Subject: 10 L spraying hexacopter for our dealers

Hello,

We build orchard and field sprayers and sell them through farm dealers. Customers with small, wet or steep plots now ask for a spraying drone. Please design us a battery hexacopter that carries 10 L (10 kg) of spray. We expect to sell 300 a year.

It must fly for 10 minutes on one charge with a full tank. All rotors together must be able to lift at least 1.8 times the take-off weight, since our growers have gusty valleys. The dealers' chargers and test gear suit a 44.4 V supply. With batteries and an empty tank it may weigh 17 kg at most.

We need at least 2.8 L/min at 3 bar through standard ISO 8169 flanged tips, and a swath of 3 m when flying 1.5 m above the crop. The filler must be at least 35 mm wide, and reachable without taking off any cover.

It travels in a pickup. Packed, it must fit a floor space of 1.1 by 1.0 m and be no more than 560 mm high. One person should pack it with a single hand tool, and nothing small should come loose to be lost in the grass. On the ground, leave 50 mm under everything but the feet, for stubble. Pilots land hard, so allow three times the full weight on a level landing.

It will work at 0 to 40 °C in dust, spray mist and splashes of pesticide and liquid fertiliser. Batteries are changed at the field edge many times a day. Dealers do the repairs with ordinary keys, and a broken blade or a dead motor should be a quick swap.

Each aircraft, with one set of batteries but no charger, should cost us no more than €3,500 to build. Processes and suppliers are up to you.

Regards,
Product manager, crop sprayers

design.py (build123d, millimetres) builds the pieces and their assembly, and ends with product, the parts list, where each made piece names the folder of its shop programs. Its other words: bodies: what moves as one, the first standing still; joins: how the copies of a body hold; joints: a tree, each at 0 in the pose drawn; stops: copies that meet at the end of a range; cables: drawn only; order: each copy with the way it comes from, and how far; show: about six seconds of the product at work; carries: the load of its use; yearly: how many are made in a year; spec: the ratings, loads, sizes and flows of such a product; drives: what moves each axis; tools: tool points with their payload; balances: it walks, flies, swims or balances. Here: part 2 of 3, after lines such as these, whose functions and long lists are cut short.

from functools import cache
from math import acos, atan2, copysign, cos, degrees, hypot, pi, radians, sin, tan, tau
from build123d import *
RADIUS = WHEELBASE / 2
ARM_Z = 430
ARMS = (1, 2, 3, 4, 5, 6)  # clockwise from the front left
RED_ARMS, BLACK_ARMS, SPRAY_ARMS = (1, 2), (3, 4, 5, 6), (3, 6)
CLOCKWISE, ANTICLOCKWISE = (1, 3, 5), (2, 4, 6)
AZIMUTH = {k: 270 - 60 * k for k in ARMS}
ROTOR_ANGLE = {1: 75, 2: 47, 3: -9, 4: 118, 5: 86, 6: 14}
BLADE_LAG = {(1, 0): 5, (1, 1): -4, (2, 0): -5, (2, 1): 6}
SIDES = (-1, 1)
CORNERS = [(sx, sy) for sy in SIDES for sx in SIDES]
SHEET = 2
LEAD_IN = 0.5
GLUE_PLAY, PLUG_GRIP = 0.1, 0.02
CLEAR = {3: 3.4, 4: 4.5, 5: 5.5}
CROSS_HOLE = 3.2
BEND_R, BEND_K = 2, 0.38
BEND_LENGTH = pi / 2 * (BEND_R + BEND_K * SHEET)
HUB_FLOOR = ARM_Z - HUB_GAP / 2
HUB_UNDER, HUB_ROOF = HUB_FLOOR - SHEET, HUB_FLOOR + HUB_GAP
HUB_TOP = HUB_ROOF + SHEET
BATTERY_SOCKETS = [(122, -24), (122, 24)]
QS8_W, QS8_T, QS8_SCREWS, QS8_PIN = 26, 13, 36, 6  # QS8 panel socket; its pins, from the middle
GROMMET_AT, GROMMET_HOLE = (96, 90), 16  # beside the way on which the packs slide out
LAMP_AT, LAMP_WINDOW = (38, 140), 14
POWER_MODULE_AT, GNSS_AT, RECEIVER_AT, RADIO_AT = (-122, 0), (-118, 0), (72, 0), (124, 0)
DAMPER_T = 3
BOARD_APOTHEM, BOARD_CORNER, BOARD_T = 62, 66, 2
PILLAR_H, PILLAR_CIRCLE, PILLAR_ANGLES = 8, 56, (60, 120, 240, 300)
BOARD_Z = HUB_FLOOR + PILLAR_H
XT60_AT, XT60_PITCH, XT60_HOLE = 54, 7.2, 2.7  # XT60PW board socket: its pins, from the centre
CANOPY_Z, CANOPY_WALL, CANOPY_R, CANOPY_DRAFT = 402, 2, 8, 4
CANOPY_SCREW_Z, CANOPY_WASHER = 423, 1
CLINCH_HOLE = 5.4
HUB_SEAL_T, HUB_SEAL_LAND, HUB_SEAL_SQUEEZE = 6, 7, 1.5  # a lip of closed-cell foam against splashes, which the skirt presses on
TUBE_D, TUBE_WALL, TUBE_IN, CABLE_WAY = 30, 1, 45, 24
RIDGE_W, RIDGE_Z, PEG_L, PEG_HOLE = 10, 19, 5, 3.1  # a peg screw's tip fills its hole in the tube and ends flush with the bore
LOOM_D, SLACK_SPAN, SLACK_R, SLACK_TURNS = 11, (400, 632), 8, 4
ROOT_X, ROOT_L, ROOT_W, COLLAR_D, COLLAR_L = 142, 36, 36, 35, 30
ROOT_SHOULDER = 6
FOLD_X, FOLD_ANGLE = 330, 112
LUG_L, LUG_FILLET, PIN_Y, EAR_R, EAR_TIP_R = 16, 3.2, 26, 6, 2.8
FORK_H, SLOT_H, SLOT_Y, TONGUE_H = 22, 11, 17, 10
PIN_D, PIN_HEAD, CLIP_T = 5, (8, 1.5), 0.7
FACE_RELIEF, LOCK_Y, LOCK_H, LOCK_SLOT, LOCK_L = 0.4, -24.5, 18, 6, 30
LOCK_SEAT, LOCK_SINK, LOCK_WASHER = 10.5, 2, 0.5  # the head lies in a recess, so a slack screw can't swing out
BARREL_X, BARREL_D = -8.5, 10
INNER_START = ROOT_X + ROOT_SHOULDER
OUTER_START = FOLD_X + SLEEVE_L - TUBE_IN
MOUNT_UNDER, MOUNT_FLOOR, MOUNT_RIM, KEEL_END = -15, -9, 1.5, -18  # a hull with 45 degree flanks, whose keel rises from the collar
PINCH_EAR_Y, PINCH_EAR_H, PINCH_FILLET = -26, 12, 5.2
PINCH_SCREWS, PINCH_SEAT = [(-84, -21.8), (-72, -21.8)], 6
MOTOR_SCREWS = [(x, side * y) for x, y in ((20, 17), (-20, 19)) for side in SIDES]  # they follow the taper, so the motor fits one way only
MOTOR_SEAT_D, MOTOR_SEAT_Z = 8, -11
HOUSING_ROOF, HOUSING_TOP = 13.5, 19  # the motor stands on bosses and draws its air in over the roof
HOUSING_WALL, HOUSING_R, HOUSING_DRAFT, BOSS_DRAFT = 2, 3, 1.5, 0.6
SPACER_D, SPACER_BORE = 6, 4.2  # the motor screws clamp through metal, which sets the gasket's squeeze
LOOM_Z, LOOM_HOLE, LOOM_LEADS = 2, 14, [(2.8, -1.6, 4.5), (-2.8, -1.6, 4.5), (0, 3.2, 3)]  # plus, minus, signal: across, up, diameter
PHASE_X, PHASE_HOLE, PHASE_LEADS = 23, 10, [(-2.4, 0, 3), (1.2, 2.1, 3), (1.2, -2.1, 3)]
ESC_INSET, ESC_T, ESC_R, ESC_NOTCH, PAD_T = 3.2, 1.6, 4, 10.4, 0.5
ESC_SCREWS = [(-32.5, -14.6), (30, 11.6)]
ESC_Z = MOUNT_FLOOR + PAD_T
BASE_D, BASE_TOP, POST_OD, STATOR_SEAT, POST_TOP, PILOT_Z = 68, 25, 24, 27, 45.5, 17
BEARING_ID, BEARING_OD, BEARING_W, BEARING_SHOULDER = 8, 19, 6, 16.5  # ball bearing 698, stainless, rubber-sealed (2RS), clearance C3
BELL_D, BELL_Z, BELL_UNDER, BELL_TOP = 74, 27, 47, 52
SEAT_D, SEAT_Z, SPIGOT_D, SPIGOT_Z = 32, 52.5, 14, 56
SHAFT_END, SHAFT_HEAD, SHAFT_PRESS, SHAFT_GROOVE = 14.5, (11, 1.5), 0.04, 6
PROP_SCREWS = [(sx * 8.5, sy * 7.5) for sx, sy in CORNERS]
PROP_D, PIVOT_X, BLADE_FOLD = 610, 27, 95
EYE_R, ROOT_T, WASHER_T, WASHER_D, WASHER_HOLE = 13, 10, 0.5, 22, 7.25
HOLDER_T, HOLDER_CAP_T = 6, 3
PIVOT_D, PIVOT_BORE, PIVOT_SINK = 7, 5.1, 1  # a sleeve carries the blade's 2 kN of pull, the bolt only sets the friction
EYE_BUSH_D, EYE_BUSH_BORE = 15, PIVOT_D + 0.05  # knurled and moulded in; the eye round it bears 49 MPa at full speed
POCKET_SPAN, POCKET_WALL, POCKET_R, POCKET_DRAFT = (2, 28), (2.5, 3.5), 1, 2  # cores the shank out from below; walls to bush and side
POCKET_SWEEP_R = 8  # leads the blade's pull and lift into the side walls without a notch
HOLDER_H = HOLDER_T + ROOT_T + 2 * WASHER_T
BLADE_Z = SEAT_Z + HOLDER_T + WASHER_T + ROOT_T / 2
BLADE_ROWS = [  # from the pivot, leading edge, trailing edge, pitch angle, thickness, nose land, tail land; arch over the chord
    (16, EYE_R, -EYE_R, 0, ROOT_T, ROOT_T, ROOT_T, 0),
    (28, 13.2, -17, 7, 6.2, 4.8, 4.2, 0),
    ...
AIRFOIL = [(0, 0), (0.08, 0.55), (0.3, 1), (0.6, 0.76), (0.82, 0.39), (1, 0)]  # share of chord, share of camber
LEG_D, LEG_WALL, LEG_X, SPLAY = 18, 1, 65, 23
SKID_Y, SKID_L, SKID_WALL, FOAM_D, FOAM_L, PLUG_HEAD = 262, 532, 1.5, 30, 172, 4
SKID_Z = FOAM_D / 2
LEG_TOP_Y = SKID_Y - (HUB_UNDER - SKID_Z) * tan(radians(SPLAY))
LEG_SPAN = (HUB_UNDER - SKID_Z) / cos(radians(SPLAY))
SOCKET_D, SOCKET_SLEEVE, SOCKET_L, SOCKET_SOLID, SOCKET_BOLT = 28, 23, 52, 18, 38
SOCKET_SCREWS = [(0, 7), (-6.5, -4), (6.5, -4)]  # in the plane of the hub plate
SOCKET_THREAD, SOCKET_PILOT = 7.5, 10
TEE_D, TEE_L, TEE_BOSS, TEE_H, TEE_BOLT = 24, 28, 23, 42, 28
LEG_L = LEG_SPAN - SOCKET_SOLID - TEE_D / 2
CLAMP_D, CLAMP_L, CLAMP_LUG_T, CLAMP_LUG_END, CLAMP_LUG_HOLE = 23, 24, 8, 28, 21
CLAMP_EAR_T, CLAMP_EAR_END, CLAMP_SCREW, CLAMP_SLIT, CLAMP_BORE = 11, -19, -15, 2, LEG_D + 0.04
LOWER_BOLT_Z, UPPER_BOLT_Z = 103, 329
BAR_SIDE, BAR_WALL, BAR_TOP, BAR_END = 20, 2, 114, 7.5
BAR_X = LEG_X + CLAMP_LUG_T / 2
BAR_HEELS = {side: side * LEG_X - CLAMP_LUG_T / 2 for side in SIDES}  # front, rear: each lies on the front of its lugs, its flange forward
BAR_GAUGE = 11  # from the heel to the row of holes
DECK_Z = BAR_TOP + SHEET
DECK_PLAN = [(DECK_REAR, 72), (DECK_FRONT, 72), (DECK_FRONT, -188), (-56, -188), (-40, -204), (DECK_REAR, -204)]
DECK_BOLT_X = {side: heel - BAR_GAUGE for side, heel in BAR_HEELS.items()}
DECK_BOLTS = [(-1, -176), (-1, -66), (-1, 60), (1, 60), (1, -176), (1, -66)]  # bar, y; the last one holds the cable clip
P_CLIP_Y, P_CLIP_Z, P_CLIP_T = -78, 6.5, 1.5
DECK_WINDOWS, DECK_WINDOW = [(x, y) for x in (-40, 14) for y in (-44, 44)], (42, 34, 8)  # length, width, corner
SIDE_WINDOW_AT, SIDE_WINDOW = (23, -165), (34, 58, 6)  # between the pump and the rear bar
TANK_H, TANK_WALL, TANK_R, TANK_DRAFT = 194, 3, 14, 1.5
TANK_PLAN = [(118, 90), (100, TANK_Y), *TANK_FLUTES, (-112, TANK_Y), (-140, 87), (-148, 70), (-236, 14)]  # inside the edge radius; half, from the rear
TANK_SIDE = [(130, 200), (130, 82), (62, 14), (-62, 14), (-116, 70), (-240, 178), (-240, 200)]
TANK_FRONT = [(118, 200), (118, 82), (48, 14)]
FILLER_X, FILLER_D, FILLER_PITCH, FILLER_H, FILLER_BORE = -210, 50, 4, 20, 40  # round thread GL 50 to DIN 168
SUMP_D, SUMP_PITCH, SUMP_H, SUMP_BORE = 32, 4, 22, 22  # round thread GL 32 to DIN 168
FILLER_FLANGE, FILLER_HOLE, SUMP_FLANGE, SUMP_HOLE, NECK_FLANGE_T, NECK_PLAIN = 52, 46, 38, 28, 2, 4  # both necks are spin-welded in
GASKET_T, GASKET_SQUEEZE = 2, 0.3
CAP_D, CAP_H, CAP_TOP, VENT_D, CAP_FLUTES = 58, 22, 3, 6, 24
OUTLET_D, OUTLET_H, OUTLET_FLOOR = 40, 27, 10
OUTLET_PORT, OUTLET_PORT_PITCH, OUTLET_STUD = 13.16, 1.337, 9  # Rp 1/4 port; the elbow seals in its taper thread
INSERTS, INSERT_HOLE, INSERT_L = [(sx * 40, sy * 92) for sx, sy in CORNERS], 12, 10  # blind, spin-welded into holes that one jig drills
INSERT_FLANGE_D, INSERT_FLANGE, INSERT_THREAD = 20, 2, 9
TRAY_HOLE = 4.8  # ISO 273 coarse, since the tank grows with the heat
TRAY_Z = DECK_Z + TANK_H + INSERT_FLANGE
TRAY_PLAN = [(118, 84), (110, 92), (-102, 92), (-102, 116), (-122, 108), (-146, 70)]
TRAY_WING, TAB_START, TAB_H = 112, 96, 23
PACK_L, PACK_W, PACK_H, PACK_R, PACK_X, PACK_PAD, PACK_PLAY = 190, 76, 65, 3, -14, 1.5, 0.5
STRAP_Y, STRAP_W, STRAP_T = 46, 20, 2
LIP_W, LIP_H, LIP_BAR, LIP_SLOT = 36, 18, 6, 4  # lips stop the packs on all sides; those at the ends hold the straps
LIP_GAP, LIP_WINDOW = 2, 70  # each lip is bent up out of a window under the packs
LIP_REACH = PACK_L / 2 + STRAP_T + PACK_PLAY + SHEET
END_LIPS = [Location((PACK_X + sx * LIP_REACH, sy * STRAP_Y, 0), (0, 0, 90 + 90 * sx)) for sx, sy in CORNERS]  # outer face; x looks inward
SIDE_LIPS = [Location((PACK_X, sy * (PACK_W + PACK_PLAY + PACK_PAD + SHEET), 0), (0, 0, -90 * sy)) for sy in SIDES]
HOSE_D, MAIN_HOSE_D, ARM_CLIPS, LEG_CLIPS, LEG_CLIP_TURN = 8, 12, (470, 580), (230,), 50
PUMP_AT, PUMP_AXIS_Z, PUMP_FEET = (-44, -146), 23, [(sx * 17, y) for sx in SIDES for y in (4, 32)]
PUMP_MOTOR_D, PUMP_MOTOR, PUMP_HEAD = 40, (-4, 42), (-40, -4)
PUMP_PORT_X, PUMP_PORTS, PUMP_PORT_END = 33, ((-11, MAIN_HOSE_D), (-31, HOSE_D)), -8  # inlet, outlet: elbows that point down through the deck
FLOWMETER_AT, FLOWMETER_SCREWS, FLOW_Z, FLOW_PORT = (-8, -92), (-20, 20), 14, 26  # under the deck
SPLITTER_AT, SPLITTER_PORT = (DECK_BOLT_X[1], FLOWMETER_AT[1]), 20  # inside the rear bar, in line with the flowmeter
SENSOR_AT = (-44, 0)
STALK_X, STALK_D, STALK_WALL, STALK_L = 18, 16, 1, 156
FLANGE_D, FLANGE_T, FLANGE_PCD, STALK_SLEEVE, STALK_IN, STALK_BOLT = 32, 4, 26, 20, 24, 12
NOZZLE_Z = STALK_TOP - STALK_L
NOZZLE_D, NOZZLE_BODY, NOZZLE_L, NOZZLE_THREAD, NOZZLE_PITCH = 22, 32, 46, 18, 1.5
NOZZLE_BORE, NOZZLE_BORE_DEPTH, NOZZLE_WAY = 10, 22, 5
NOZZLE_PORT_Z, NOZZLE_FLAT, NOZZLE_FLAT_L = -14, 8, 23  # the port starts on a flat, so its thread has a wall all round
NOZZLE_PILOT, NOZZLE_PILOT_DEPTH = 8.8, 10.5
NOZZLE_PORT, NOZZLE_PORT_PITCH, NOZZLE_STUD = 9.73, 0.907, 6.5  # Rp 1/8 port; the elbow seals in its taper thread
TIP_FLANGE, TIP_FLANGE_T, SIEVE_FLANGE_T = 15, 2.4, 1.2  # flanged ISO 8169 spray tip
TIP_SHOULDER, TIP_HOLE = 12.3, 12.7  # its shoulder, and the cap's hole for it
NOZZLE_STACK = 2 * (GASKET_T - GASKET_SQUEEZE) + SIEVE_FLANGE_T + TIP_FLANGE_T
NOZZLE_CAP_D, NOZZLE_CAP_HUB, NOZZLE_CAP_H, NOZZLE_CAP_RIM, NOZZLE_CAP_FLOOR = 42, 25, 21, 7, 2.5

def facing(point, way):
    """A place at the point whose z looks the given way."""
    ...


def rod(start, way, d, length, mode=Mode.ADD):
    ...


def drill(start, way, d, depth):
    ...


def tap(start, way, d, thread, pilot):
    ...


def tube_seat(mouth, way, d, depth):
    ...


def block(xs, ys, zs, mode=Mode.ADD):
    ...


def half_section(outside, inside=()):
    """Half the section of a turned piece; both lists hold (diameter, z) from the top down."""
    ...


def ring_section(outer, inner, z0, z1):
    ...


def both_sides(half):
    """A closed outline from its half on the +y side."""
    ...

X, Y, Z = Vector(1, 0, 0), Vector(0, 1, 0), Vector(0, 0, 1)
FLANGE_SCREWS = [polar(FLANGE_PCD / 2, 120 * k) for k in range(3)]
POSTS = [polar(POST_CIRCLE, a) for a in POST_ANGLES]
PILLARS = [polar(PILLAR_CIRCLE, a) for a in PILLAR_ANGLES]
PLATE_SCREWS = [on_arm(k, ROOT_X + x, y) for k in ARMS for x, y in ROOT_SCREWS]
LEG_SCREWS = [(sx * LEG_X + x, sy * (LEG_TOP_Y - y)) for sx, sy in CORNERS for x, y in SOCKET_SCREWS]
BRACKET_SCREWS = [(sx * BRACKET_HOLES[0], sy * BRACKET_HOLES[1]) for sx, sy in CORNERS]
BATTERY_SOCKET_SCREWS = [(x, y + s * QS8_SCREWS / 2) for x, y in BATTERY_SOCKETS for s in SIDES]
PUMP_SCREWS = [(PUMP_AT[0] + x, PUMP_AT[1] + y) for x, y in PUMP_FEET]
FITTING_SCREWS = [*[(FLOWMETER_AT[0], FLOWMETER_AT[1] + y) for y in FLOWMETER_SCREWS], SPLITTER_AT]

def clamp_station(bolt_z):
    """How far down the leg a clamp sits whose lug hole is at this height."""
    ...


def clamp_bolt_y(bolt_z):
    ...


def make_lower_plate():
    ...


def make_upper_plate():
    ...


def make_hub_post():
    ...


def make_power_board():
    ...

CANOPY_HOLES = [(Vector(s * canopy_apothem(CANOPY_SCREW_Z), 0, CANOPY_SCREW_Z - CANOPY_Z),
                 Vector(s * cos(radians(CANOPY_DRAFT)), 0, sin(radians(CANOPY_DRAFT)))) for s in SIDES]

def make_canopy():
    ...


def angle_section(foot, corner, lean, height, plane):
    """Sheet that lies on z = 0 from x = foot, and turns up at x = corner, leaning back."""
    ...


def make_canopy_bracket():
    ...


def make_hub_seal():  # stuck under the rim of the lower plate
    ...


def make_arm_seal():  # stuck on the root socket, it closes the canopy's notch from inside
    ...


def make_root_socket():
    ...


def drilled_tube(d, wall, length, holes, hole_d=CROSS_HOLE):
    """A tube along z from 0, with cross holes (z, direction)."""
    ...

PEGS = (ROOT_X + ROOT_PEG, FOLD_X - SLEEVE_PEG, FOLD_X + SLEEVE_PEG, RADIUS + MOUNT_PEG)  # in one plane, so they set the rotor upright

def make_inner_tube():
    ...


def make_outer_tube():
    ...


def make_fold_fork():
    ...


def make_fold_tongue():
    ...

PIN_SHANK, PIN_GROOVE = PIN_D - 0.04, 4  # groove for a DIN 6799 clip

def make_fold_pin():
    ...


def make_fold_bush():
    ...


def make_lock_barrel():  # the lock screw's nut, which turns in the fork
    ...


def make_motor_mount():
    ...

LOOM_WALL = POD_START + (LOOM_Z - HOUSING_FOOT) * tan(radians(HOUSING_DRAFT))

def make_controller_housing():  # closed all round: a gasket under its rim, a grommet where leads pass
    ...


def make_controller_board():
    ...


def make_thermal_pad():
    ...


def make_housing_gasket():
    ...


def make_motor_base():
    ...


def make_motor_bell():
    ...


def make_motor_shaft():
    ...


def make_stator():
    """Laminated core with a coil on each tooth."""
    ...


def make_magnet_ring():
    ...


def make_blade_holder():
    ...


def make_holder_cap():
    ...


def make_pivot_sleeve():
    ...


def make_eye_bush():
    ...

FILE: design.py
def blade_section(row, hand):
    """One airfoil; hand is 1 for an anticlockwise blade and -1 for a clockwise one."""
    x, lead, trail, pitch, thick, nose, tail, arch = row
    upper, lower = [], []
    for share, camber in AIRFOIL:
        y, land = lead + (trail - lead) * share, nose + (tail - nose) * share
        chord_z = y * tan(radians(pitch)) + 4 * arch * share * (1 - share)
        belly = camber * (thick - nose + 0.3 * (nose - tail))
        upper.append((hand * y, chord_z + land / 2 + 0.85 * belly))
        lower.append((hand * y, chord_z - land / 2 - 0.15 * belly))
    with BuildSketch(Plane.YZ.offset(x)) as section:
        with BuildLine():
            Spline(*upper)
            Line(upper[-1], lower[-1])
            Spline(*reversed(lower))
            Line(lower[0], upper[0])
        make_face()
    return section.sketch


def shank_pocket():
    with BuildPart() as pocket:
        with BuildSketch():
            with Locations((POCKET_SPAN[0], 0)):
                RectangleRounded(POCKET_SPAN[1] - POCKET_SPAN[0], 2 * (EYE_R - POCKET_WALL[1]), POCKET_SWEEP_R, align=(Align.MIN, Align.CENTER))
            Circle(EYE_BUSH_D / 2 + POCKET_WALL[0], mode=Mode.SUBTRACT)
            fillet(vertices().group_by(Axis.X)[0], POCKET_R)
        extrude(amount=-ROOT_T, taper=-POCKET_DRAFT)
        fillet(edges().group_by(Axis.Z)[-1], POCKET_R / 2)
    return pocket.part


# Blades are paired by their moment, and each rotor is balanced by trimming the heavier tip
def blade(hand):
    with BuildPart() as part:
        with BuildSketch():
            Circle(EYE_R)
            Rectangle(BLADE_ROWS[0][0], 2 * EYE_R, align=(Align.MIN, Align.CENTER))
            Circle(EYE_BUSH_D / 2, mode=Mode.SUBTRACT)
        extrude(amount=ROOT_T / 2, both=True)
        loft([blade_section(row, hand) for row in BLADE_ROWS])
        add(shank_pocket(), mode=Mode.SUBTRACT)
    return part.part


@cache
def make_blade_cw():
    return blade(-1)


@cache
def make_blade_ccw():
    return blade(1)


# ================================================================ landing gear
SOCKET_FACE = Plane.XY.rotated((SPLAY, 0, 0))  # lies on the hub plate
SOCKET_OUTSIDE = [(SOCKET_D, SOCKET_D / 2 * tan(radians(SPLAY)) + 0.5), (SOCKET_D, -SOCKET_SOLID), (SOCKET_SLEEVE, -SOCKET_SOLID - 5),
                  (SOCKET_SLEEVE, LEAD_IN - SOCKET_L), (SOCKET_SLEEVE - 1, -SOCKET_L)]


@cache
def make_leg_socket():
    with BuildPart() as socket:
        revolve(half_section(SOCKET_OUTSIDE), Axis.Z)
        split(bisect_by=SOCKET_FACE, keep=Keep.BOTTOM)
        tube_seat((0, 0, -SOCKET_L), Z, LEG_D + GLUE_PLAY, SOCKET_L - SOCKET_SOLID)
        drill((-SOCKET_D, 0, -SOCKET_BOLT), X, CROSS_HOLE, 2 * SOCKET_D)
        for x, y in SOCKET_SCREWS:
            tap(SOCKET_FACE.from_local_coords((x, y, 0)), -SOCKET_FACE.z_dir, 4, SOCKET_THREAD, SOCKET_PILOT)
    return socket.part


LEG_HOLES = [(TEE_BOLT - TEE_D / 2, X), (LEG_L + SOCKET_SOLID - SOCKET_BOLT, X)]
SKID_HOLES = [(SKID_L / 2 + side * LEG_X, Y) for side in SIDES]


@cache
def make_leg():
    return drilled_tube(LEG_D, LEG_WALL, LEG_L, LEG_HOLES)


@cache
def make_skid():
    return drilled_tube(LEG_D, SKID_WALL, SKID_L, SKID_HOLES)


@cache
def make_skid_sleeve():
    return drilled_tube(FOAM_D, (FOAM_D - LEG_D) / 2, FOAM_L, [])


def tee_section():
    with BuildSketch(Plane.YZ) as section:
        Circle(TEE_D / 2)
        Rectangle(TEE_D, TEE_D / 2, align=(Align.CENTER, Align.MIN))
    return section.sketch


@cache
def make_skid_tee():
    with BuildPart() as tee:
        extrude(tee_section(), TEE_L / 2, both=True)
        rod((0, 0, TEE_D / 2), Z, TEE_BOSS, TEE_H - TEE_D / 2)
        tube_seat((0, 0, TEE_H), -Z, LEG_D + GLUE_PLAY, TEE_H - TEE_D / 2)
        tube_seat((TEE_L / 2, 0, 0), -X, LEG_D + GLUE_PLAY, TEE_L)
        drill((-TEE_L, 0, TEE_BOLT), X, CROSS_HOLE, 2 * TEE_L)
        drill((0, -TEE_D, 0), Y, CROSS_HOLE, 2 * TEE_D)
    return tee.part


def clamp_section():
    with BuildSketch() as section:
        Circle(CLAMP_D / 2)
        Rectangle(CLAMP_LUG_T, CLAMP_LUG_END, align=(Align.CENTER, Align.MIN))
        Rectangle(CLAMP_EAR_T, -CLAMP_EAR_END, align=(Align.CENTER, Align.MAX))
        fillet([v for v in vertices() if abs(v.Y) > 1], 1)
        Circle(CLAMP_BORE / 2, mode=Mode.SUBTRACT)
        Rectangle(CLAMP_SLIT, CLAMP_D, align=(Align.CENTER, Align.MAX), mode=Mode.SUBTRACT)
    return section.sketch


@cache
def make_leg_clamp():
    with BuildPart() as clamp:
        extrude(clamp_section(), CLAMP_L / 2, both=True)
        drill((-CLAMP_LUG_T, CLAMP_LUG_HOLE, 0), X, 5, 2 * CLAMP_LUG_T)
        drill((0, CLAMP_SCREW, 0), X, CLEAR[3], CLAMP_EAR_T)
        drill((0, CLAMP_SCREW, 0), -X, 3, CLAMP_EAR_T)
    return clamp.part


BAR_BOLT_Y = clamp_bolt_y(LOWER_BOLT_Z)
BAR_HALF = BAR_BOLT_Y + BAR_END / cos(radians(SPLAY)) - (BAR_TOP - LOWER_BOLT_Z) * tan(radians(SPLAY))  # at its top face
BAR_HOLES = {side: [(-y, CLEAR[4]) for bar, y in DECK_BOLTS if bar == side] for side in SIDES}
BAR_HOLES[1].append((-SPLITTER_AT[1], CLEAR[3]))


def cross_bar(holes):
    """An angle along y, with its heel on the y axis and its ends parallel to the legs."""
    with BuildPart() as bar:
        with BuildSketch(Plane.YZ):
            foot = BAR_HALF + BAR_SIDE * tan(radians(SPLAY))
            Polygon((-foot, -BAR_SIDE), (foot, -BAR_SIDE), (BAR_HALF, 0), (-BAR_HALF, 0), align=None)
        extrude(amount=BAR_SIDE)
        block((BAR_WALL, BAR_SIDE), (-foot, foot), (-BAR_SIDE, -BAR_WALL), Mode.SUBTRACT)
        for side in SIDES:
            drill((0, side * BAR_BOLT_Y, LOWER_BOLT_Z - BAR_TOP), X, CLEAR[5], BAR_WALL)
        for y, d in holes:
            drill((BAR_GAUGE, y, 0), -Z, d, BAR_WALL)
    return bar.part


@cache
def make_front_bar():
    return cross_bar(BAR_HOLES[-1])


@cache
def make_rear_bar():
    return cross_bar(BAR_HOLES[1])


@cache
def make_deck():
    with BuildPart() as deck:
        with BuildSketch():
            Polygon(*DECK_PLAN, align=None)
            fillet(vertices(), 5)
            Circle(SUMP_FLANGE / 2 + 0.5, mode=Mode.SUBTRACT)
            with Locations(*DECK_WINDOWS):
                RectangleRounded(*DECK_WINDOW, mode=Mode.SUBTRACT)
            with Locations(SIDE_WINDOW_AT):
                RectangleRounded(*SIDE_WINDOW, mode=Mode.SUBTRACT)
            for y, hose in PUMP_PORTS:
                with Locations((PUMP_AT[0] + PUMP_PORT_X, PUMP_AT[1] + y)):
                    Circle(hose / 2 + 3.5, mode=Mode.SUBTRACT)
            with Locations(*[(DECK_BOLT_X[bar], y) for bar, y in DECK_BOLTS], *PUMP_SCREWS):
                Circle(CLEAR[4] / 2, mode=Mode.SUBTRACT)
            with Locations(*FITTING_SCREWS):
                Circle(CLEAR[3] / 2, mode=Mode.SUBTRACT)
            with Locations(SENSOR_AT):
                Circle(11, mode=Mode.SUBTRACT)
        extrude(amount=SHEET)
    return deck.part


# ================================================================ tank and tray
@cache
def tank_skin(wall=0):
    """The faceted body with rounded edges, less a wall. It stands on z = 0 round the sump."""
    with BuildPart() as skin:
        with BuildSketch(Plane.XY.offset(TANK_H - TANK_R)):
            Polygon(*both_sides(TANK_PLAN), align=None)
        extrude(amount=TANK_H - TANK_R, dir=-Z, taper=TANK_DRAFT)
        with BuildSketch(Plane.XZ):
            Polygon(*TANK_SIDE, align=None)
        extrude(amount=2 * TANK_H, both=True, mode=Mode.INTERSECT)
        with BuildSketch(Plane.YZ):
            Polygon(*TANK_FRONT, *[(-y, z) for y, z in reversed(TANK_FRONT)], align=None)
        extrude(amount=2 * TANK_H, both=True, mode=Mode.INTERSECT)
        offset(amount=TANK_R - wall, kind=Kind.ARC)
    return skin.part


TANK_HOLES = [((FILLER_X, 0, TANK_H), -Z, FILLER_HOLE), ((0, 0, 0), Z, SUMP_HOLE), *[((x, y, TANK_H), -Z, INSERT_HOLE) for x, y in INSERTS]]


@cache
def make_tank():
    with BuildPart() as tank:
        add(tank_skin())
        add(tank_skin(TANK_WALL), mode=Mode.SUBTRACT)
        for start, way, d in TANK_HOLES:
            drill(start, way, d, TANK_WALL + 1)
    return tank.part


TAB_BOLT_Y = clamp_bolt_y(UPPER_BOLT_Z)
LIP_FLAT = BEND_LENGTH + LIP_H - SHEET  # from its root to its tip
LIP_SLOT_Z = LIP_H - LIP_BAR - LIP_SLOT / 2


def tray_base():
    """The flat of the tray up to the roots of its tabs and lips."""
    root = BAR_X - BEND_R
    with BuildSketch() as base:
        Polygon(*both_sides(TRAY_PLAN), align=None)
        fillet(vertices(), 3)
        Rectangle(2 * root - 8, 2 * TRAY_WING)
        with Locations(*[(0, side * (TAB_START + TRAY_WING) / 2) for side in SIDES]):
            Rectangle(2 * root, TRAY_WING - TAB_START)
        with Locations(*END_LIPS, *SIDE_LIPS), Locations((-2 * BEND_R, 0)):
            Rectangle(LIP_WINDOW, LIP_W + 2 * LIP_GAP, align=(Align.MIN, Align.CENTER), mode=Mode.SUBTRACT)
        with Locations(*INSERTS):
            Circle(TRAY_HOLE / 2, mode=Mode.SUBTRACT)
    return base.sketch


@cache
def make_battery_tray():
    with BuildPart() as tray:
        extrude(tray_base(), SHEET)
        for sx, sy in CORNERS:
            plane = Plane(origin=(0, sy * (TAB_START + TRAY_WING) / 2, 0), x_dir=X * sx, z_dir=Y * -sx)
            extrude(angle_section(BAR_X - 2 * BEND_R, BAR_X + SHEET, 0, TAB_H, plane), (TRAY_WING - TAB_START) / 2, both=True)
            drill((sx * BAR_X, sy * TAB_BOLT_Y, UPPER_BOLT_Z - TRAY_Z), X * sx, CLEAR[5], SHEET)
        for lip in END_LIPS + SIDE_LIPS:
            extrude(lip * angle_section(-2 * BEND_R, SHEET, 0, LIP_H, Plane.XZ), LIP_W / 2, both=True)
        for lip in END_LIPS:
            with BuildSketch(Plane(lip * Plane.YZ.location)), Locations((0, LIP_SLOT_Z)):
                SlotCenterToCenter(STRAP_W, LIP_SLOT)
            extrude(amount=SHEET, mode=Mode.SUBTRACT)
    return tray.part


# ================================================================ nozzles
STALK_SOCKET_OUTSIDE = [(FLANGE_D, 0), (FLANGE_D, -FLANGE_T), (STALK_SLEEVE, -FLANGE_T),
                        (STALK_SLEEVE, 0.4 - FLANGE_T - STALK_IN), (STALK_SLEEVE - 0.8, -FLANGE_T - STALK_IN)]
STALK_SOCKET_INSIDE = [(STALK_D - 4, 0), (STALK_D - 4, -FLANGE_T), (STALK_D + GLUE_PLAY, -FLANGE_T),
                       (STALK_D + GLUE_PLAY, LEAD_IN - FLANGE_T - STALK_IN), (STALK_D + GLUE_PLAY + 1, -FLANGE_T - STALK_IN)]
STALK_HOLES = [(STALK_BOLT, Y), (STALK_L - STALK_BOLT, Y)]


@cache
def make_stalk_socket():
    with BuildPart() as socket:
        revolve(half_section(STALK_SOCKET_OUTSIDE, STALK_SOCKET_INSIDE), Axis.Z)
        for x, y in FLANGE_SCREWS:
            drill((x, y, 0), -Z, CLEAR[3], FLANGE_T)
        drill((0, -STALK_SLEEVE, -FLANGE_T - STALK_BOLT), Y, CROSS_HOLE, 2 * STALK_SLEEVE)
    return socket.part


@cache
def make_stalk():
    return drilled_tube(STALK_D, STALK_WALL, STALK_L, STALK_HOLES)


# ================================================================ standard parts
def hex_socket(top, across, depth):
    with BuildSketch(Plane.XY.offset(top)) as socket:
        RegularPolygon(across / 2, 6, major_radius=False)
    extrude(socket.sketch, -depth, mode=Mode.SUBTRACT)


@cache
def make_cap_screw(d, length):  # ISO 4762
    head, key = {3: (5.5, 2.5), 4: (7, 3), 5: (8.5, 4)}[d]
    with BuildPart() as screw:
        revolve(half_section([(head - 0.2 * d, d), (head, 0.9 * d), (head, 0), (d, 0), (d, 0.12 * d - length), (0.76 * d, -length)]), Axis.Z)
        hex_socket(d, key, 0.55 * d)
    return screw.part


@cache
def make_button_screw(d, length):  # ISO 7380
    head, high, key = 1.9 * d, 0.55 * d, {3: 2, 4: 2.5, 5: 3}[d]
    with BuildPart() as screw:
        revolve(half_section([(0.85 * d, high), (0.8 * head, 0.6 * high), (head, 0.15 * high), (head, 0), (d, 0),
                              (d, 0.12 * d - length), (0.76 * d, -length)]), Axis.Z)
        hex_socket(high, key, 0.6 * high)
    return screw.part


@cache
def make_lock_nut(d):  # ISO 10511
    across, flats, high = {3: (5.5, 2.4, 4), 4: (7, 3.2, 5)}[d]
    with BuildPart() as nut:
        with BuildSketch():
            RegularPolygon(across / 2, 6, major_radius=False)
        extrude(amount=flats)
        revolve(half_section([(0.8 * across, high), (0.95 * across, flats)]), Axis.Z)
        drill((0, 0, 0), Z, d, high)
    return nut.part


@cache
def make_ring(outer, inner, thick):
    with BuildPart() as ring:
        revolve(ring_section(outer, inner, 0, thick), Axis.Z)
    return ring.part


@cache
def make_e_clip(groove, outer):  # DIN 6799
    with BuildPart() as clip:
        with BuildSketch():
            Circle(outer / 2)
            Circle(groove / 2, mode=Mode.SUBTRACT)
            Rectangle(outer, 0.85 * groove, align=(Align.MIN, Align.CENTER), mode=Mode.SUBTRACT)
        extrude(amount=CLIP_T)
    return clip.part


@cache
def make_turned(outside, inside=()):
    with BuildPart() as part:
        revolve(half_section(outside, inside), Axis.Z)
    return part.part


@cache
def make_case(length, width, height, corner=3):
    """A cased electronic unit or a pad, standing on z = 0."""
    with BuildPart() as case:
        with BuildSketch():
            RectangleRounded(length, width, corner)
        extrude(amount=height)
        if height > 8:
            chamfer(edges().group_by(Axis.Z)[-1], 1.5)
    return case.part


@cache
def make_pillar():
    with BuildPart() as pillar:
        with BuildSketch():
            RegularPolygon(2.75, 6, major_radius=False)
        extrude(amount=PILLAR_H)
        rod((0, 0, 0), -Z, 3, PILLAR_H)
        drill((0, 0, PILLAR_H), -Z, 3, 6)
    return pillar.part


@cache
def make_arm_socket():
    """XT60PW-F, lying on its board; the origin is between its pins."""
    with BuildPart() as socket:
        block((-2, 7.5), (-7.75, 7.75), (0, 8.2))
        block((7.5, 15), (-6.5, 6.5), (1.2, 7))
    return socket.part


@cache
def make_arm_plug():
    with BuildPart() as plug:
        block((7.5, 28), (-7.75, 7.75), (0, 8.2))
        chamfer(edges().filter_by(Axis.X).group_by(Axis.Y)[0], 1.1)
        block((7.5, 15), (PLUG_GRIP - 6.5, 6.5 - PLUG_GRIP), (1.2, 7), Mode.SUBTRACT)
    return plug.part


@cache
def make_battery_socket():
    """QS8 anti-spark socket whose flange lies on z = 0."""
    with BuildPart() as socket:
        add(make_case(QS8_T + 3, QS8_SCREWS + 9, 4))
        block((-QS8_T / 2, QS8_T / 2), (-QS8_W / 2, QS8_W / 2), (-9, 12))
        block((1.2 - QS8_T / 2, QS8_T / 2 - 1.2), (1.2 - QS8_W / 2, QS8_W / 2 - 1.2), (-9, 0), Mode.SUBTRACT)
        for side in SIDES:
            drill((0, side * QS8_SCREWS / 2, 0), Z, 3, 4)
    return socket.part


@cache
def make_battery_plug():
    with BuildPart() as plug:
        block((1.2 - PLUG_GRIP - QS8_T / 2, QS8_T / 2 - 1.2 + PLUG_GRIP), (1.2 - QS8_W / 2, QS8_W / 2 - 1.2), (-9, 0))
        block((-QS8_T / 2, QS8_T / 2), (-QS8_W / 2, QS8_W / 2), (-28, -9))
    return plug.part


@cache
def make_battery():
    with BuildPart() as pack:
        Box(PACK_L, PACK_W, PACK_H, align=(Align.CENTER, Align.CENTER, Align.MIN))
        fillet(edges(), PACK_R)
    return pack.part


@cache
def make_battery_strap():
    """Lengthwise over one pack; each end passes through a lip and turns back over it. z = 0 is the tray's underside."""
    top, foot, eye = SHEET + PACK_PAD + PACK_H, LIP_H - LIP_BAR - STRAP_T, PACK_PLAY + SHEET
    with BuildPart() as strap:
        with BuildSketch(Plane.XZ):
            RectangleRounded(PACK_L + 2 * STRAP_T, 2 * (top + STRAP_T), PACK_R + STRAP_T)
            RectangleRounded(PACK_L, 2 * top, PACK_R, mode=Mode.SUBTRACT)
            with Locations((0, foot)):
                Rectangle(2 * PACK_L, top, align=(Align.CENTER, Align.MIN), mode=Mode.INTERSECT)
            with Locations(*[(side * (LIP_REACH - eye / 2), LIP_H - LIP_BAR / 2) for side in SIDES]):
                RectangleRounded(eye + 2 * STRAP_T, LIP_BAR + 2 * STRAP_T, STRAP_T)
                Rectangle(eye, LIP_BAR, mode=Mode.SUBTRACT)
        extrude(amount=STRAP_W / 2, both=True)
    return strap.part


@cache
def make_skid_plug():
    stem = LEG_D - 2 * SKID_WALL + 0.6
    return make_turned(((LEG_D - 3, PLUG_HEAD), (LEG_D, PLUG_HEAD - 1.5), (LEG_D, 0), (stem, 0), (stem, -10), (stem - 2.6, -12)))


@cache
def make_pump_body():
    """Motor, crankcase, head and foot; both ports are elbows on the +x flank that look down. The foot stands on z = 0."""
    with BuildPart() as pump:
        block((-PUMP_AXIS_Z, PUMP_AXIS_Z), PUMP_HEAD, (0, 2 * PUMP_AXIS_Z))
        fillet(edges().filter_by(Axis.Y).group_by(Axis.Z)[-1], 14)
        chamfer(faces().sort_by(Axis.Y)[0].edges().sort_by(Axis.Z)[1:], 3)
        rod((0, PUMP_MOTOR[0], PUMP_AXIS_Z), Y, PUMP_MOTOR_D, PUMP_MOTOR[1] - PUMP_MOTOR[0])
        block((-PUMP_AXIS_Z, PUMP_AXIS_Z), (PUMP_MOTOR[0], 38), (0, 6))
        for y, hose in PUMP_PORTS:
            rod((0, y, 14), X, hose + 1, PUMP_PORT_X)
            rod((PUMP_PORT_X, y, PUMP_PORT_END), Z, hose + 5, 24 + hose / 2)
            drill((PUMP_PORT_X, y, PUMP_PORT_END), Z, hose, 10)
        for x, y in PUMP_FEET:
            drill((x, y, 0), Z, 4, 6)
        add(make_pump_rotor(), mode=Mode.SUBTRACT)
        drill((0, PUMP_MOTOR[0] + 3, PUMP_AXIS_Z), Y, 31, 38)
    return pump.part


@cache
def make_pump_rotor():
    with BuildPart() as rotor:
        rod((0, PUMP_MOTOR[0] - 10, PUMP_AXIS_Z), Y, 6, PUMP_MOTOR[1] - PUMP_MOTOR[0] + 10)
        rod((0, PUMP_MOTOR[0] + 3.1, PUMP_AXIS_Z), Y, 30, 37.8)
    return rotor.part


FLOW_H, FITTING_THREAD = 27, 9


@cache
def make_flowmeter():
    """Its foot stands on z = 0; the ports look along x."""
    with BuildPart() as meter:
        add(make_case(14, 50, FITTING_THREAD))
        rod((0, 0, 0), Z, 30, FLOW_H)
        rod((-FLOW_PORT, 0, FLOW_Z), X, HOSE_D + 5, 2 * FLOW_PORT)
        for side, y in zip(SIDES, FLOWMETER_SCREWS):
            drill((side * FLOW_PORT, 0, FLOW_Z), X * -side, HOSE_D, 10)
            drill((0, y, 0), Z, 3, FITTING_THREAD)
    return meter.part


@cache
def make_splitter():
    """Tee with its inlet toward -x and its run along y; a tapped foot stands on z = 0."""
    high = FLOW_Z - BAR_WALL
    with BuildPart() as splitter:
        block((-7, 7), (-7, 7), (0, high + 7))
        for way in (-X, Y, -Y):
            rod((0, 0, high), way, HOSE_D + 5, SPLITTER_PORT)
            drill(Z * high + way * SPLITTER_PORT, -way, HOSE_D, 12)
        drill((0, 0, 0), Z, 3, FITTING_THREAD - BAR_WALL)
    return splitter.part


@cache
def make_elbow(thread, stud, hose):
    """Push-fit elbow: its stud points to -z from z = 0, its hose port along +x."""
    high, reach = hose / 2 + 9, hose + 12
    with BuildPart() as elbow:
        with BuildSketch():
            RegularPolygon(thread / 2 + 2, 6, major_radius=False)
        extrude(amount=5)
        rod((0, 0, 0), -Z, thread, stud)
        rod((0, 0, 5), Z, hose + 3, high - 5)
        rod((-hose / 2 - 2.5, 0, high), X, hose + 5, reach + hose / 2 + 2.5)
        drill((0, 0, -stud), Z, hose - 3, high + stud)
        drill((reach, 0, high), -X, hose - 2, reach + hose / 2 - 1)
        drill((reach, 0, high), -X, hose, 11)
    return elbow.part


def screw_cap(outside, thread, floor, port, flutes, fluted):
    """A moulded cap whose closed end stands on z = 0, fluted for the fingers between two heights."""
    height, d = outside[0][1], max(across for across, _ in outside)
    with BuildPart() as cap:
        revolve(half_section(outside, [(thread + 1, height), (thread, height - LEAD_IN), (thread, floor), (port, floor), (port, 0)]), Axis.Z)
        with BuildSketch(Plane.XY.offset(fluted[0])), PolarLocations(d / 2 + 1.2, flutes):
            Circle(2)
        extrude(amount=fluted[1] - fluted[0], mode=Mode.SUBTRACT)
    return cap.part


@cache
def make_filler_cap():
    return screw_cap([(CAP_D - 1, CAP_H), (CAP_D, CAP_H - LEAD_IN), (CAP_D, 2), (CAP_D - 4, 0)], FILLER_D, CAP_TOP, VENT_D, CAP_FLUTES, (0, CAP_H - 3))


@cache
def make_outlet_cap():
    outside = [(OUTLET_D - 1, OUTLET_H), (OUTLET_D, OUTLET_H - LEAD_IN), (OUTLET_D, 5), (OUTLET_D - 10, 0)]
    return screw_cap(outside, SUMP_D, OUTLET_FLOOR, OUTLET_PORT, CAP_FLUTES, (0, OUTLET_H - 3))


@cache
def make_nozzle_cap():
    outside = [(NOZZLE_CAP_HUB - 1, NOZZLE_CAP_H), (NOZZLE_CAP_HUB, NOZZLE_CAP_H - LEAD_IN), (NOZZLE_CAP_HUB, NOZZLE_CAP_RIM + 4),
               (NOZZLE_CAP_D, NOZZLE_CAP_RIM), (NOZZLE_CAP_D, 1.5), (NOZZLE_CAP_D - 3, 0)]
    return screw_cap(outside, NOZZLE_THREAD, NOZZLE_CAP_FLOOR, TIP_HOLE, CAP_FLUTES, (0, NOZZLE_CAP_H))


@cache
def make_nozzle_body():
    spigot, relief = STALK_D - 2 * STALK_WALL - 0.3, NOZZLE_THREAD - 2.2
    with BuildPart() as body:
        revolve(half_section([(spigot - 1.6, STALK_IN), (spigot, STALK_IN - 0.8), (spigot, 0), (STALK_D + 1, 0), (NOZZLE_D, -5),
                              (NOZZLE_D, -NOZZLE_BODY), (relief, -NOZZLE_BODY), (relief, -NOZZLE_BODY - 3),
                              (NOZZLE_THREAD, -NOZZLE_BODY - 3), (NOZZLE_THREAD, 1.1 - NOZZLE_L), (relief, -NOZZLE_L)]), Axis.Z)
        drill((0, 0, -NOZZLE_L), Z, NOZZLE_BORE, NOZZLE_BORE_DEPTH)
        with Locations((0, 0, NOZZLE_BORE_DEPTH - NOZZLE_L)):
            Cone(NOZZLE_BORE / 2, 0, 3, align=(Align.CENTER, Align.CENTER, Align.MIN), mode=Mode.SUBTRACT)
        drill((0, 0, NOZZLE_PORT_Z), -Z, NOZZLE_WAY, NOZZLE_BODY)
        block((-NOZZLE_D, -NOZZLE_FLAT), (-NOZZLE_D, NOZZLE_D), (-NOZZLE_FLAT_L, 0), Mode.SUBTRACT)
        drill((-NOZZLE_FLAT, 0, NOZZLE_PORT_Z), X, NOZZLE_PORT, NOZZLE_FLAT)
        drill((-NOZZLE_FLAT, 0, NOZZLE_PORT_Z), X, NOZZLE_PILOT, NOZZLE_PILOT_DEPTH)
        drill((0, -STALK_D, STALK_BOLT), Y, CROSS_HOLE, 2 * STALK_D)
    return body.part


@cache
def make_spray_tip():
    with BuildPart() as tip:
        revolve(half_section([(TIP_FLANGE, 0), (TIP_FLANGE, -TIP_FLANGE_T), (TIP_SHOULDER, -TIP_FLANGE_T), (TIP_SHOULDER, -9), (8, -11)],
                             [(6, 0), (6, -6), (1.4, -8), (1.4, -11)]), Axis.Z)
        block((-6, 6), (-0.9, 0.9), (-11, -9), Mode.SUBTRACT)
    return tip.part


@cache
def make_hose_clip(d):
    """A band round a tube, with an eye for the hose on its +x side."""
    with BuildPart() as clip:
        with BuildSketch():
            Circle(d / 2 + 1.5)
            with Locations((d / 2 + 1.5 + HOSE_D / 2, 0)):
                Circle(HOSE_D / 2 + 1.6)
                Circle(HOSE_D / 2 + 0.1, mode=Mode.SUBTRACT)
            Circle(d / 2, mode=Mode.SUBTRACT)
        extrude(amount=4, both=True)
    return clip.part


@cache
def make_cable_clip():
    """P-clip whose foot stands on z = 0 round its bolt; the loop lies along x."""
    reach = P_CLIP_Y - DECK_BOLTS[-1][1]
    with BuildPart() as clip:
        block((-5, 5), (reach, 5), (0, P_CLIP_T))
        rod((-5, reach, P_CLIP_Z), X, 12, 10)
        drill((-5, reach, P_CLIP_Z), X, 8.8, 10)
        drill((0, 0, 0), Z, CLEAR[4], P_CLIP_T)
    return clip.part


def make_clinch_nut():
    return make_turned(((7.9, 2), (7.9, 0), (CLINCH_HOLE, 0), (CLINCH_HOLE, -0.9)), ((4, 2), (4, -0.9)))


def make_tank_insert():
    stem, floor = INSERT_HOLE - GLUE_PLAY, INSERT_FLANGE - INSERT_THREAD
    return make_turned(((INSERT_FLANGE_D, INSERT_FLANGE), (INSERT_FLANGE_D, 0), (stem, 0), (stem, 1 - INSERT_L), (stem - 2, -INSERT_L)),
                       ((4, INSERT_FLANGE), (4, floor), (0, floor), (0, -INSERT_L)))


def make_neck(d, height, bore, flange, hole):
    """From the mouth down: thread, a plain length, the welding flange on z = 0 and the spigot in the tank's wall."""
    root, spigot = d - 3.4, hole - GLUE_PLAY
    return make_turned(((root, height), (d, height - 1.7), (d, NECK_PLAIN), (root, NECK_PLAIN), (root, NECK_FLANGE_T), (flange, NECK_FLANGE_T), (flange, 0),
                        (spigot, 0), (spigot, LEAD_IN - TANK_WALL), (spigot - 1, -TANK_WALL)), ((bore, height), (bore, -TANK_WALL)))

def make_grommet():
    d = GROMMET_HOLE
    return make_turned(((d + 4, SHEET + 2), (d + 4, SHEET), (d, SHEET), (d, 0), (d + 4, 0), (d + 4, -2)), ((d - 4, SHEET + 2), (d - 4, -2)))


def make_root_grommet():
    stem, bore = CABLE_WAY + 0.6, LOOM_D - 0.4
    return make_turned(((stem - 2, ROOT_SHOULDER), (stem, ROOT_SHOULDER - 1), (stem, 0), (stem + 4, 0), (stem + 4, -2)), ((bore, ROOT_SHOULDER), (bore, -2)))


def sealing_grommet(hole, leads):
    """For the housing's wall, which lies from z = 0 down; each lead has a tight hole of its own."""
    stem, rim, lip, under = hole + 0.8, hole + 3, 1.2, -HOUSING_WALL
    with BuildPart() as grommet:
        revolve(half_section([(rim - 1, lip), (rim, 0), (stem, 0), (stem, under), (rim, under), (rim - 1, under - lip)]), Axis.Z)
        for x, y, d in leads:
            drill((x, y, lip), -Z, d - 0.2, HOUSING_WALL + 2 * lip)
    return grommet.part


@cache
def make_loom_grommet():
    return sealing_grommet(LOOM_HOLE, [(-y, z, d) for y, z, d in LOOM_LEADS])


@cache
def make_phase_grommet():
    return sealing_grommet(PHASE_HOLE, PHASE_LEADS)


def make_vent():
    stem, under = VENT_D + 0.4, -CAP_TOP
    return make_turned(((9, 3), (11, 2), (11, 0), (stem, 0), (stem, under), (VENT_D + 1.6, under), (4.5, under - 4)), ((3, 3), (3, under - 4)))


def make_sump_strainer():
    return make_turned(((18, 16), (20, 0), (SUMP_BORE + 1, 0), (SUMP_BORE + 1, -1.7)), ((16, 16), (18, -1.7)))


def make_nozzle_strainer():
    """Its sieve centres the upper gasket, and the seat of its check valve the lower one."""
    body, seat = NOZZLE_BORE - 1.5, -SIEVE_FLANGE_T - 1.2
    return make_turned(((body, 22), (body, 0), (TIP_FLANGE, 0), (TIP_FLANGE, -SIEVE_FLANGE_T), (body, -SIEVE_FLANGE_T), (body, seat)), ((6, 22), (6, seat)))


def make_level_sensor():
    return make_turned(((21.5, SHEET), (21.5, 0), (28, 0), (28, -10), (26, -11)))


def make_status_lamp():
    return make_turned(((24, 8), (24, 0), (LAMP_WINDOW - 0.5, 0), (LAMP_WINDOW - 0.5, -4), (9, -7)))


def make_satellite_module():
    return make_turned(((44, 16), (56, 12), (60, 6), (60, 0)))


# ================================================================ places
def arm(k, x=0, y=0, z=0):
    return Location((0, 0, ARM_Z), (0, 0, AZIMUTH[k])) * Pos(x, y, z)


def motor(k, x=0, y=0, z=0):
    return arm(k, RADIUS + x, y, z)


def rotor(k, x=0, y=0, z=0):
    return Location(motor(k).position, (0, 0, ROTOR_ANGLE[k])) * Pos(x, y, z)


def pivot(k, end, z):
    return rotor(k, z=z) * Rot(0, 0, 180 * end) * Pos(PIVOT_X, 0, 0) * Rot(0, 0, BLADE_LAG.get((k, end), 0))


def stalk(k, z, x=0, y=0):
    return motor(k, STALK_X + x, y, z)


def leg(sx, sy, down=0, x=0, y=0):
    """On a leg: z runs up it, y looks inward."""
    return Location((sx * LEG_X, sy * LEG_TOP_Y, HUB_UNDER), (0, 0, 180 * (sy > 0))) * Rot(-SPLAY, 0, 0) * Pos(x, y, -down)


def skid(sy, x):
    return Pos(x, sy * SKID_Y, SKID_Z) * Rot(sy * SPLAY, 0, 0)


def leg_clip(sy, down):
    """On a rear leg: x looks to the hose, which climbs behind it."""
    return leg(1, sy, down) * Rot(0, 0, 90 + sy * (90 - LEG_CLIP_TURN))


TO_X, TO_BACK_X, TO_Y, TO_BACK_Y, DOWN = Rot(0, 90, 0), Rot(0, -90, 0), Rot(-90, 0, 0), Rot(90, 0, 0), Rot(180, 0, 0)
ENDS = (0, 1)
CLAMP_STATIONS = [clamp_station(z) for z in (UPPER_BOLT_Z, LOWER_BOLT_Z)]
SEAL = GASKET_T - GASKET_SQUEEZE
FILLER_TOP = DECK_Z + TANK_H + FILLER_H
CAP_Z = FILLER_TOP + SEAL + CAP_TOP
SUMP_END = DECK_Z - SUMP_H
OUTLET_Z = SUMP_END - SEAL - OUTLET_FLOOR
NOZZLE_END = NOZZLE_Z - NOZZLE_L
TIP_Z = NOZZLE_END - NOZZLE_STACK + TIP_FLANGE_T
CAP_FACE = SEAT_Z + HOLDER_H + HOLDER_CAP_T
CANOPY_SEATS = [(point + Z * CANOPY_Z, out) for point, out in CANOPY_HOLES]
PUMP = Pos(*PUMP_AT, DECK_Z)
OUTLET_ELBOW = Location((0, 0, OUTLET_Z), (0, 0, -90)) * DOWN
NOZZLE_ELBOW = Pos(-NOZZLE_FLAT, 0, NOZZLE_PORT_Z) * TO_BACK_X

if __name__ == "__main__":
    assembly = Compound(children=[
        Pos(0, 0, HUB_UNDER) * make_lower_plate(),  # Lower plate-1
        Pos(0, 0, HUB_ROOF) * make_upper_plate(),  # Upper plate-1
        *[Pos(x, y, HUB_FLOOR) * make_hub_post() for x, y in POSTS],  # Hub post
        *[Pos(x, y, HUB_UNDER) * DOWN * make_button_screw(3, 8) for x, y in PLATE_SCREWS + POSTS],  # Lower plate screw
        *[Pos(x, y, HUB_TOP) * make_button_screw(3, 8) for x, y in PLATE_SCREWS + POSTS],  # Upper plate screw
        Pos(0, 0, CANOPY_Z) * make_canopy(),  # Canopy-1
        Pos(0, 0, HUB_UNDER - HUB_SEAL_T) * make_hub_seal(),  # Hub seal-1
        *[arm(k, ROOT_X + ROOT_L) * Plane.YZ.location * make_arm_seal() for k in ARMS],  # Arm seal
        *[Location((0, 0, HUB_FLOOR), (0, 0, 90 - 90 * s)) * make_canopy_bracket() for s in SIDES],  # Canopy bracket
        *[facing(p - out * (CANOPY_WALL + SHEET), -out) * make_clinch_nut() for p, out in CANOPY_SEATS],  # Canopy nut
        *[facing(p - out * 0.1, out) * make_ring(9, 4.1, CANOPY_WASHER) for p, out in CANOPY_SEATS],  # Canopy washer
        *[facing(p + out * (CANOPY_WASHER - 0.1), out) * make_button_screw(4, 8) for p, out in CANOPY_SEATS],  # Canopy screw
        *[Pos(x, y, HUB_UNDER) * DOWN * make_button_screw(3, 10) for x, y in BRACKET_SCREWS],  # Bracket screw
        *[Pos(x, y, HUB_FLOOR + SHEET) * make_lock_nut(3) for x, y in BRACKET_SCREWS],  # Bracket nut
        *[Pos(x, y, HUB_FLOOR) * make_pillar() for x, y in PILLARS],  # Board pillar
        *[Pos(x, y, HUB_UNDER) * DOWN * make_lock_nut(3) for x, y in PILLARS],  # Pillar nut
        Pos(0, 0, BOARD_Z) * make_power_board(),  # Power board-1
        *[Pos(x, y, BOARD_Z + BOARD_T) * make_button_screw(3, 6) for x, y in PILLARS],  # Power board screw
        *[arm(k, XT60_AT, 0, BOARD_Z + BOARD_T - ARM_Z) * make_arm_socket() for k in ARMS],  # Arm socket
        *[arm(k, XT60_AT, 0, BOARD_Z + BOARD_T - ARM_Z) * make_arm_plug() for k in ARMS],  # Arm plug
        *[Pos(x, y, HUB_FLOOR) * make_battery_socket() for x, y in BATTERY_SOCKETS],  # Battery socket
        *[Pos(x, y, HUB_UNDER) * DOWN * make_button_screw(3, 6) for x, y in BATTERY_SOCKET_SCREWS],  # Battery socket screw
        *[Pos(x, y, HUB_FLOOR) * make_battery_plug() for x, y in BATTERY_SOCKETS],  # Battery plug
        Pos(*GROMMET_AT, HUB_UNDER) * make_grommet(),  # Grommet-1
        Pos(*LAMP_AT, HUB_FLOOR) * make_status_lamp(),  # Status lamp-1
        Pos(*POWER_MODULE_AT, HUB_FLOOR) * make_case(36, 54, 15),  # Power module-1
        Pos(0, 0, HUB_TOP) * make_case(66, 42, DAMPER_T),  # Damping pad-1
        Pos(0, 0, HUB_TOP + DAMPER_T) * make_case(72, 48, 20),  # Flight controller-1
        Pos(*GNSS_AT, HUB_TOP) * make_satellite_module(),  # Satellite module-1
        Pos(*RECEIVER_AT, HUB_TOP) * make_case(28, 44, 11),  # Receiver-1
        Pos(*RADIO_AT, HUB_TOP) * make_case(34, 50, 14),  # Telemetry radio-1

        *[arm(k, ROOT_X) * make_root_socket() for k in RED_ARMS],  # Red root socket
        *[arm(k, ROOT_X) * make_root_socket() for k in BLACK_ARMS],  # Root socket
        *[arm(k, INNER_START) * TO_X * make_inner_tube() for k in ARMS],  # Inner tube
        *[arm(k, ROOT_X) * TO_X * make_root_grommet() for k in ARMS],  # Root grommet
        *[arm(k, FOLD_X) * make_fold_fork() for k in RED_ARMS],  # Red fold fork
        *[arm(k, FOLD_X) * make_fold_fork() for k in BLACK_ARMS],  # Fold fork
        *[arm(k, FOLD_X) * make_fold_tongue() for k in RED_ARMS],  # Red fold tongue
        *[arm(k, FOLD_X) * make_fold_tongue() for k in BLACK_ARMS],  # Fold tongue
        *[arm(k, x) * Rot(90 - 90 * s, 0, 0) * Pos(0, 0, RIDGE_Z) * make_button_screw(3, PEG_L) for k in ARMS for x in PEGS for s in SIDES],  # Peg screw
        *[arm(k, FOLD_X, PIN_Y) * make_fold_bush() for k in ARMS],  # Fold bush
        *[arm(k, FOLD_X, PIN_Y, FORK_H / 2) * make_fold_pin() for k in ARMS],  # Fold pin
        *[arm(k, FOLD_X, PIN_Y, -FORK_H / 2 - CLIP_T - 0.05) * Rot(0, 0, -90) * make_e_clip(PIN_GROOVE, 9) for k in ARMS],  # Pin clip
        *[arm(k, FOLD_X + BARREL_X, LOCK_Y) * make_lock_barrel() for k in ARMS],  # Lock barrel
        *[arm(k, FOLD_X + LUG_L - LOCK_SINK + LOCK_WASHER, LOCK_Y) * TO_X * make_cap_screw(5, LOCK_L) for k in ARMS],  # Lock screw
        *[arm(k, FOLD_X + LUG_L - LOCK_SINK, LOCK_Y) * TO_X * make_ring(10, 5.3, LOCK_WASHER) for k in ARMS],  # Lock washer
        *[arm(k, OUTER_START) * TO_X * make_outer_tube() for k in ARMS],  # Outer tube

        *[motor(k) * make_motor_mount() for k in RED_ARMS],  # Red motor mount
        *[motor(k) * make_motor_mount() for k in BLACK_ARMS],  # Motor mount
        *[motor(k, x, y, PINCH_EAR_H / 2) * make_cap_screw(3, 12) for k in ARMS for x, y in PINCH_SCREWS],  # Mount screw
        *[motor(k, z=MOUNT_FLOOR) * make_thermal_pad() for k in ARMS],  # Thermal pad
        *[motor(k, z=ESC_Z) * make_controller_board() for k in ARMS],  # Controller board
        *[motor(k, x, y, ESC_Z + ESC_T) * make_button_screw(3, 6) for k in ARMS for x, y in ESC_SCREWS],  # Controller screw
        *[motor(k, z=MOUNT_FLOOR) * make_housing_gasket() for k in ARMS],  # Housing gasket
        *[motor(k) * make_controller_housing() for k in ARMS],  # Controller housing
        *[motor(k, LOOM_WALL, 0, LOOM_Z) * Rot(0, HOUSING_DRAFT, 0) * Plane.YZ.location * Rot(0, 180, 0) * make_loom_grommet() for k in ARMS],  # Loom grommet
        *[motor(k, PHASE_X, 0, HOUSING_ROOF) * make_phase_grommet() for k in ARMS],  # Phase grommet
        *[motor(k, x, y, MOUNT_FLOOR) * make_ring(SPACER_D, SPACER_BORE, HOUSING_TOP - MOUNT_FLOOR) for k in ARMS for x, y in MOTOR_SCREWS],  # Motor spacer
        *[motor(k, x, y, MOTOR_SEAT_Z) * DOWN * make_cap_screw(4, 35) for k in ARMS for x, y in MOTOR_SCREWS],  # Motor screw
        *[motor(k) * make_motor_base() for k in ARMS],  # Motor base
        *[motor(k) * make_stator() for k in ARMS],  # Stator
        *[motor(k, z=z) * make_ring(BEARING_OD, 12.1, BEARING_W) for k in ARMS for z in (PILOT_Z, POST_TOP - BEARING_W)],  # Bearing outer ring
        *[motor(k, z=z) * make_ring(11.5, BEARING_ID, BEARING_W) for k in ARMS for z in (PILOT_Z, POST_TOP - BEARING_W)],  # Bearing inner ring
        *[motor(k, z=POST_TOP) * make_ring(11, BEARING_ID + 0.2, BELL_UNDER - POST_TOP) for k in ARMS],  # Wave spring
        *[rotor(k) * make_motor_bell() for k in ARMS],  # Motor bell
        *[rotor(k) * make_magnet_ring() for k in ARMS],  # Magnet ring
        *[rotor(k) * make_motor_shaft() for k in ARMS],  # Motor shaft
        *[motor(k, z=PILOT_Z - CLIP_T - 0.03) * make_e_clip(SHAFT_GROOVE, 12) for k in ARMS],  # Shaft clip
        *[rotor(k, z=SEAT_Z) * make_blade_holder() for k in ARMS],  # Blade holder
        *[rotor(k, z=SEAT_Z + HOLDER_H) * make_holder_cap() for k in ARMS],  # Holder cap
        *[rotor(k, x, y, CAP_FACE) * make_cap_screw(3, 25) for k in ARMS for x, y in PROP_SCREWS],  # Propeller screw
        *[pivot(k, end, CAP_FACE) * make_button_screw(5, 20) for k in ARMS for end in ENDS],  # Pivot bolt
        *[pivot(k, end, SEAT_Z + HOLDER_T - PIVOT_SINK) * make_pivot_sleeve() for k in ARMS for end in ENDS],  # Pivot sleeve
        *[pivot(k, end, BLADE_Z - ROOT_T / 2 - WASHER_T) * make_ring(WASHER_D, WASHER_HOLE, WASHER_T) for k in ARMS for end in ENDS],  # Lower blade washer
        *[pivot(k, end, BLADE_Z + ROOT_T / 2) * make_ring(WASHER_D, WASHER_HOLE, WASHER_T) for k in ARMS for end in ENDS],  # Upper blade washer
        *[pivot(k, end, BLADE_Z) * make_blade_cw() for k in CLOCKWISE for end in ENDS],  # Blade CW
        *[pivot(k, end, BLADE_Z) * make_blade_ccw() for k in ANTICLOCKWISE for end in ENDS],  # Blade CCW
        *[pivot(k, end, BLADE_Z) * make_eye_bush() for k in ARMS for end in ENDS],  # Eye bush

        *[leg(*c) * make_leg_socket() for c in CORNERS],  # Leg socket
        *[Pos(x, y, HUB_FLOOR) * make_button_screw(4, 8) for x, y in LEG_SCREWS],  # Leg socket screw
        *[leg(*c, SOCKET_SOLID + LEG_L) * make_leg() for c in CORNERS],  # Leg
        *[leg(sx, sy, down, -sx * sy * SOCKET_SLEEVE / 2) * Rot(0, -sx * sy * 90, 0) * make_button_screw(3, 30) for down in (SOCKET_BOLT, LEG_SPAN - TEE_BOLT) for sx, sy in CORNERS],  # Leg bolt
        *[leg(sx, sy, down, sx * sy * SOCKET_SLEEVE / 2) * Rot(0, sx * sy * 90, 0) * make_lock_nut(3) for down in (SOCKET_BOLT, LEG_SPAN - TEE_BOLT) for sx, sy in CORNERS],  # Leg nut
        *[leg(*c, down) * make_leg_clamp() for down in CLAMP_STATIONS for c in CORNERS],  # Leg clamp
        *[leg(*c, down, CLAMP_EAR_T / 2, CLAMP_SCREW) * TO_X * make_cap_screw(3, 10) for down in CLAMP_STATIONS for c in CORNERS],  # Clamp screw
        *[facing((sx * (BAR_X + SHEET), sy * TAB_BOLT_Y, UPPER_BOLT_Z), X * sx) * make_button_screw(5, 10) for sx, sy in CORNERS],  # Lug bolt
        *[facing((BAR_HEELS[sx] - BAR_WALL, sy * BAR_BOLT_Y, LOWER_BOLT_Z), -X) * make_button_screw(5, 10) for sx, sy in CORNERS],  # Lug bolt
        *[leg(*c, LEG_SPAN) * make_skid_tee() for c in CORNERS],  # Skid tee
        *[skid(sy, -SKID_L / 2) * TO_X * make_skid() for sy in SIDES],  # Skid
        *[leg(*c, LEG_SPAN, y=-TEE_D / 2) * TO_BACK_Y * make_button_screw(3, 30) for c in CORNERS],  # Skid bolt
        *[leg(*c, LEG_SPAN, y=TEE_D / 2) * TO_Y * make_lock_nut(3) for c in CORNERS],  # Skid nut
        *[skid(sy, sx * (SKID_L / 2 - FOAM_L)) * Rot(0, sx * 90, 0) * make_skid_sleeve() for sx, sy in CORNERS],  # Skid sleeve
        *[skid(sy, sx * SKID_L / 2) * Rot(0, sx * 90, 0) * make_skid_plug() for sx, sy in CORNERS],  # Skid plug
        Location((BAR_HEELS[-1], 0, BAR_TOP), (0, 0, 180)) * make_front_bar(),  # Front bar-1
        Location((BAR_HEELS[1], 0, BAR_TOP), (0, 0, 180)) * make_rear_bar(),  # Rear bar-1
        Pos(0, 0, BAR_TOP) * make_deck(),  # Deck-1
        *[Pos(DECK_BOLT_X[bar], y, DECK_Z) * make_button_screw(4, 10) for bar, y in DECK_BOLTS[:-1]],  # Deck bolt
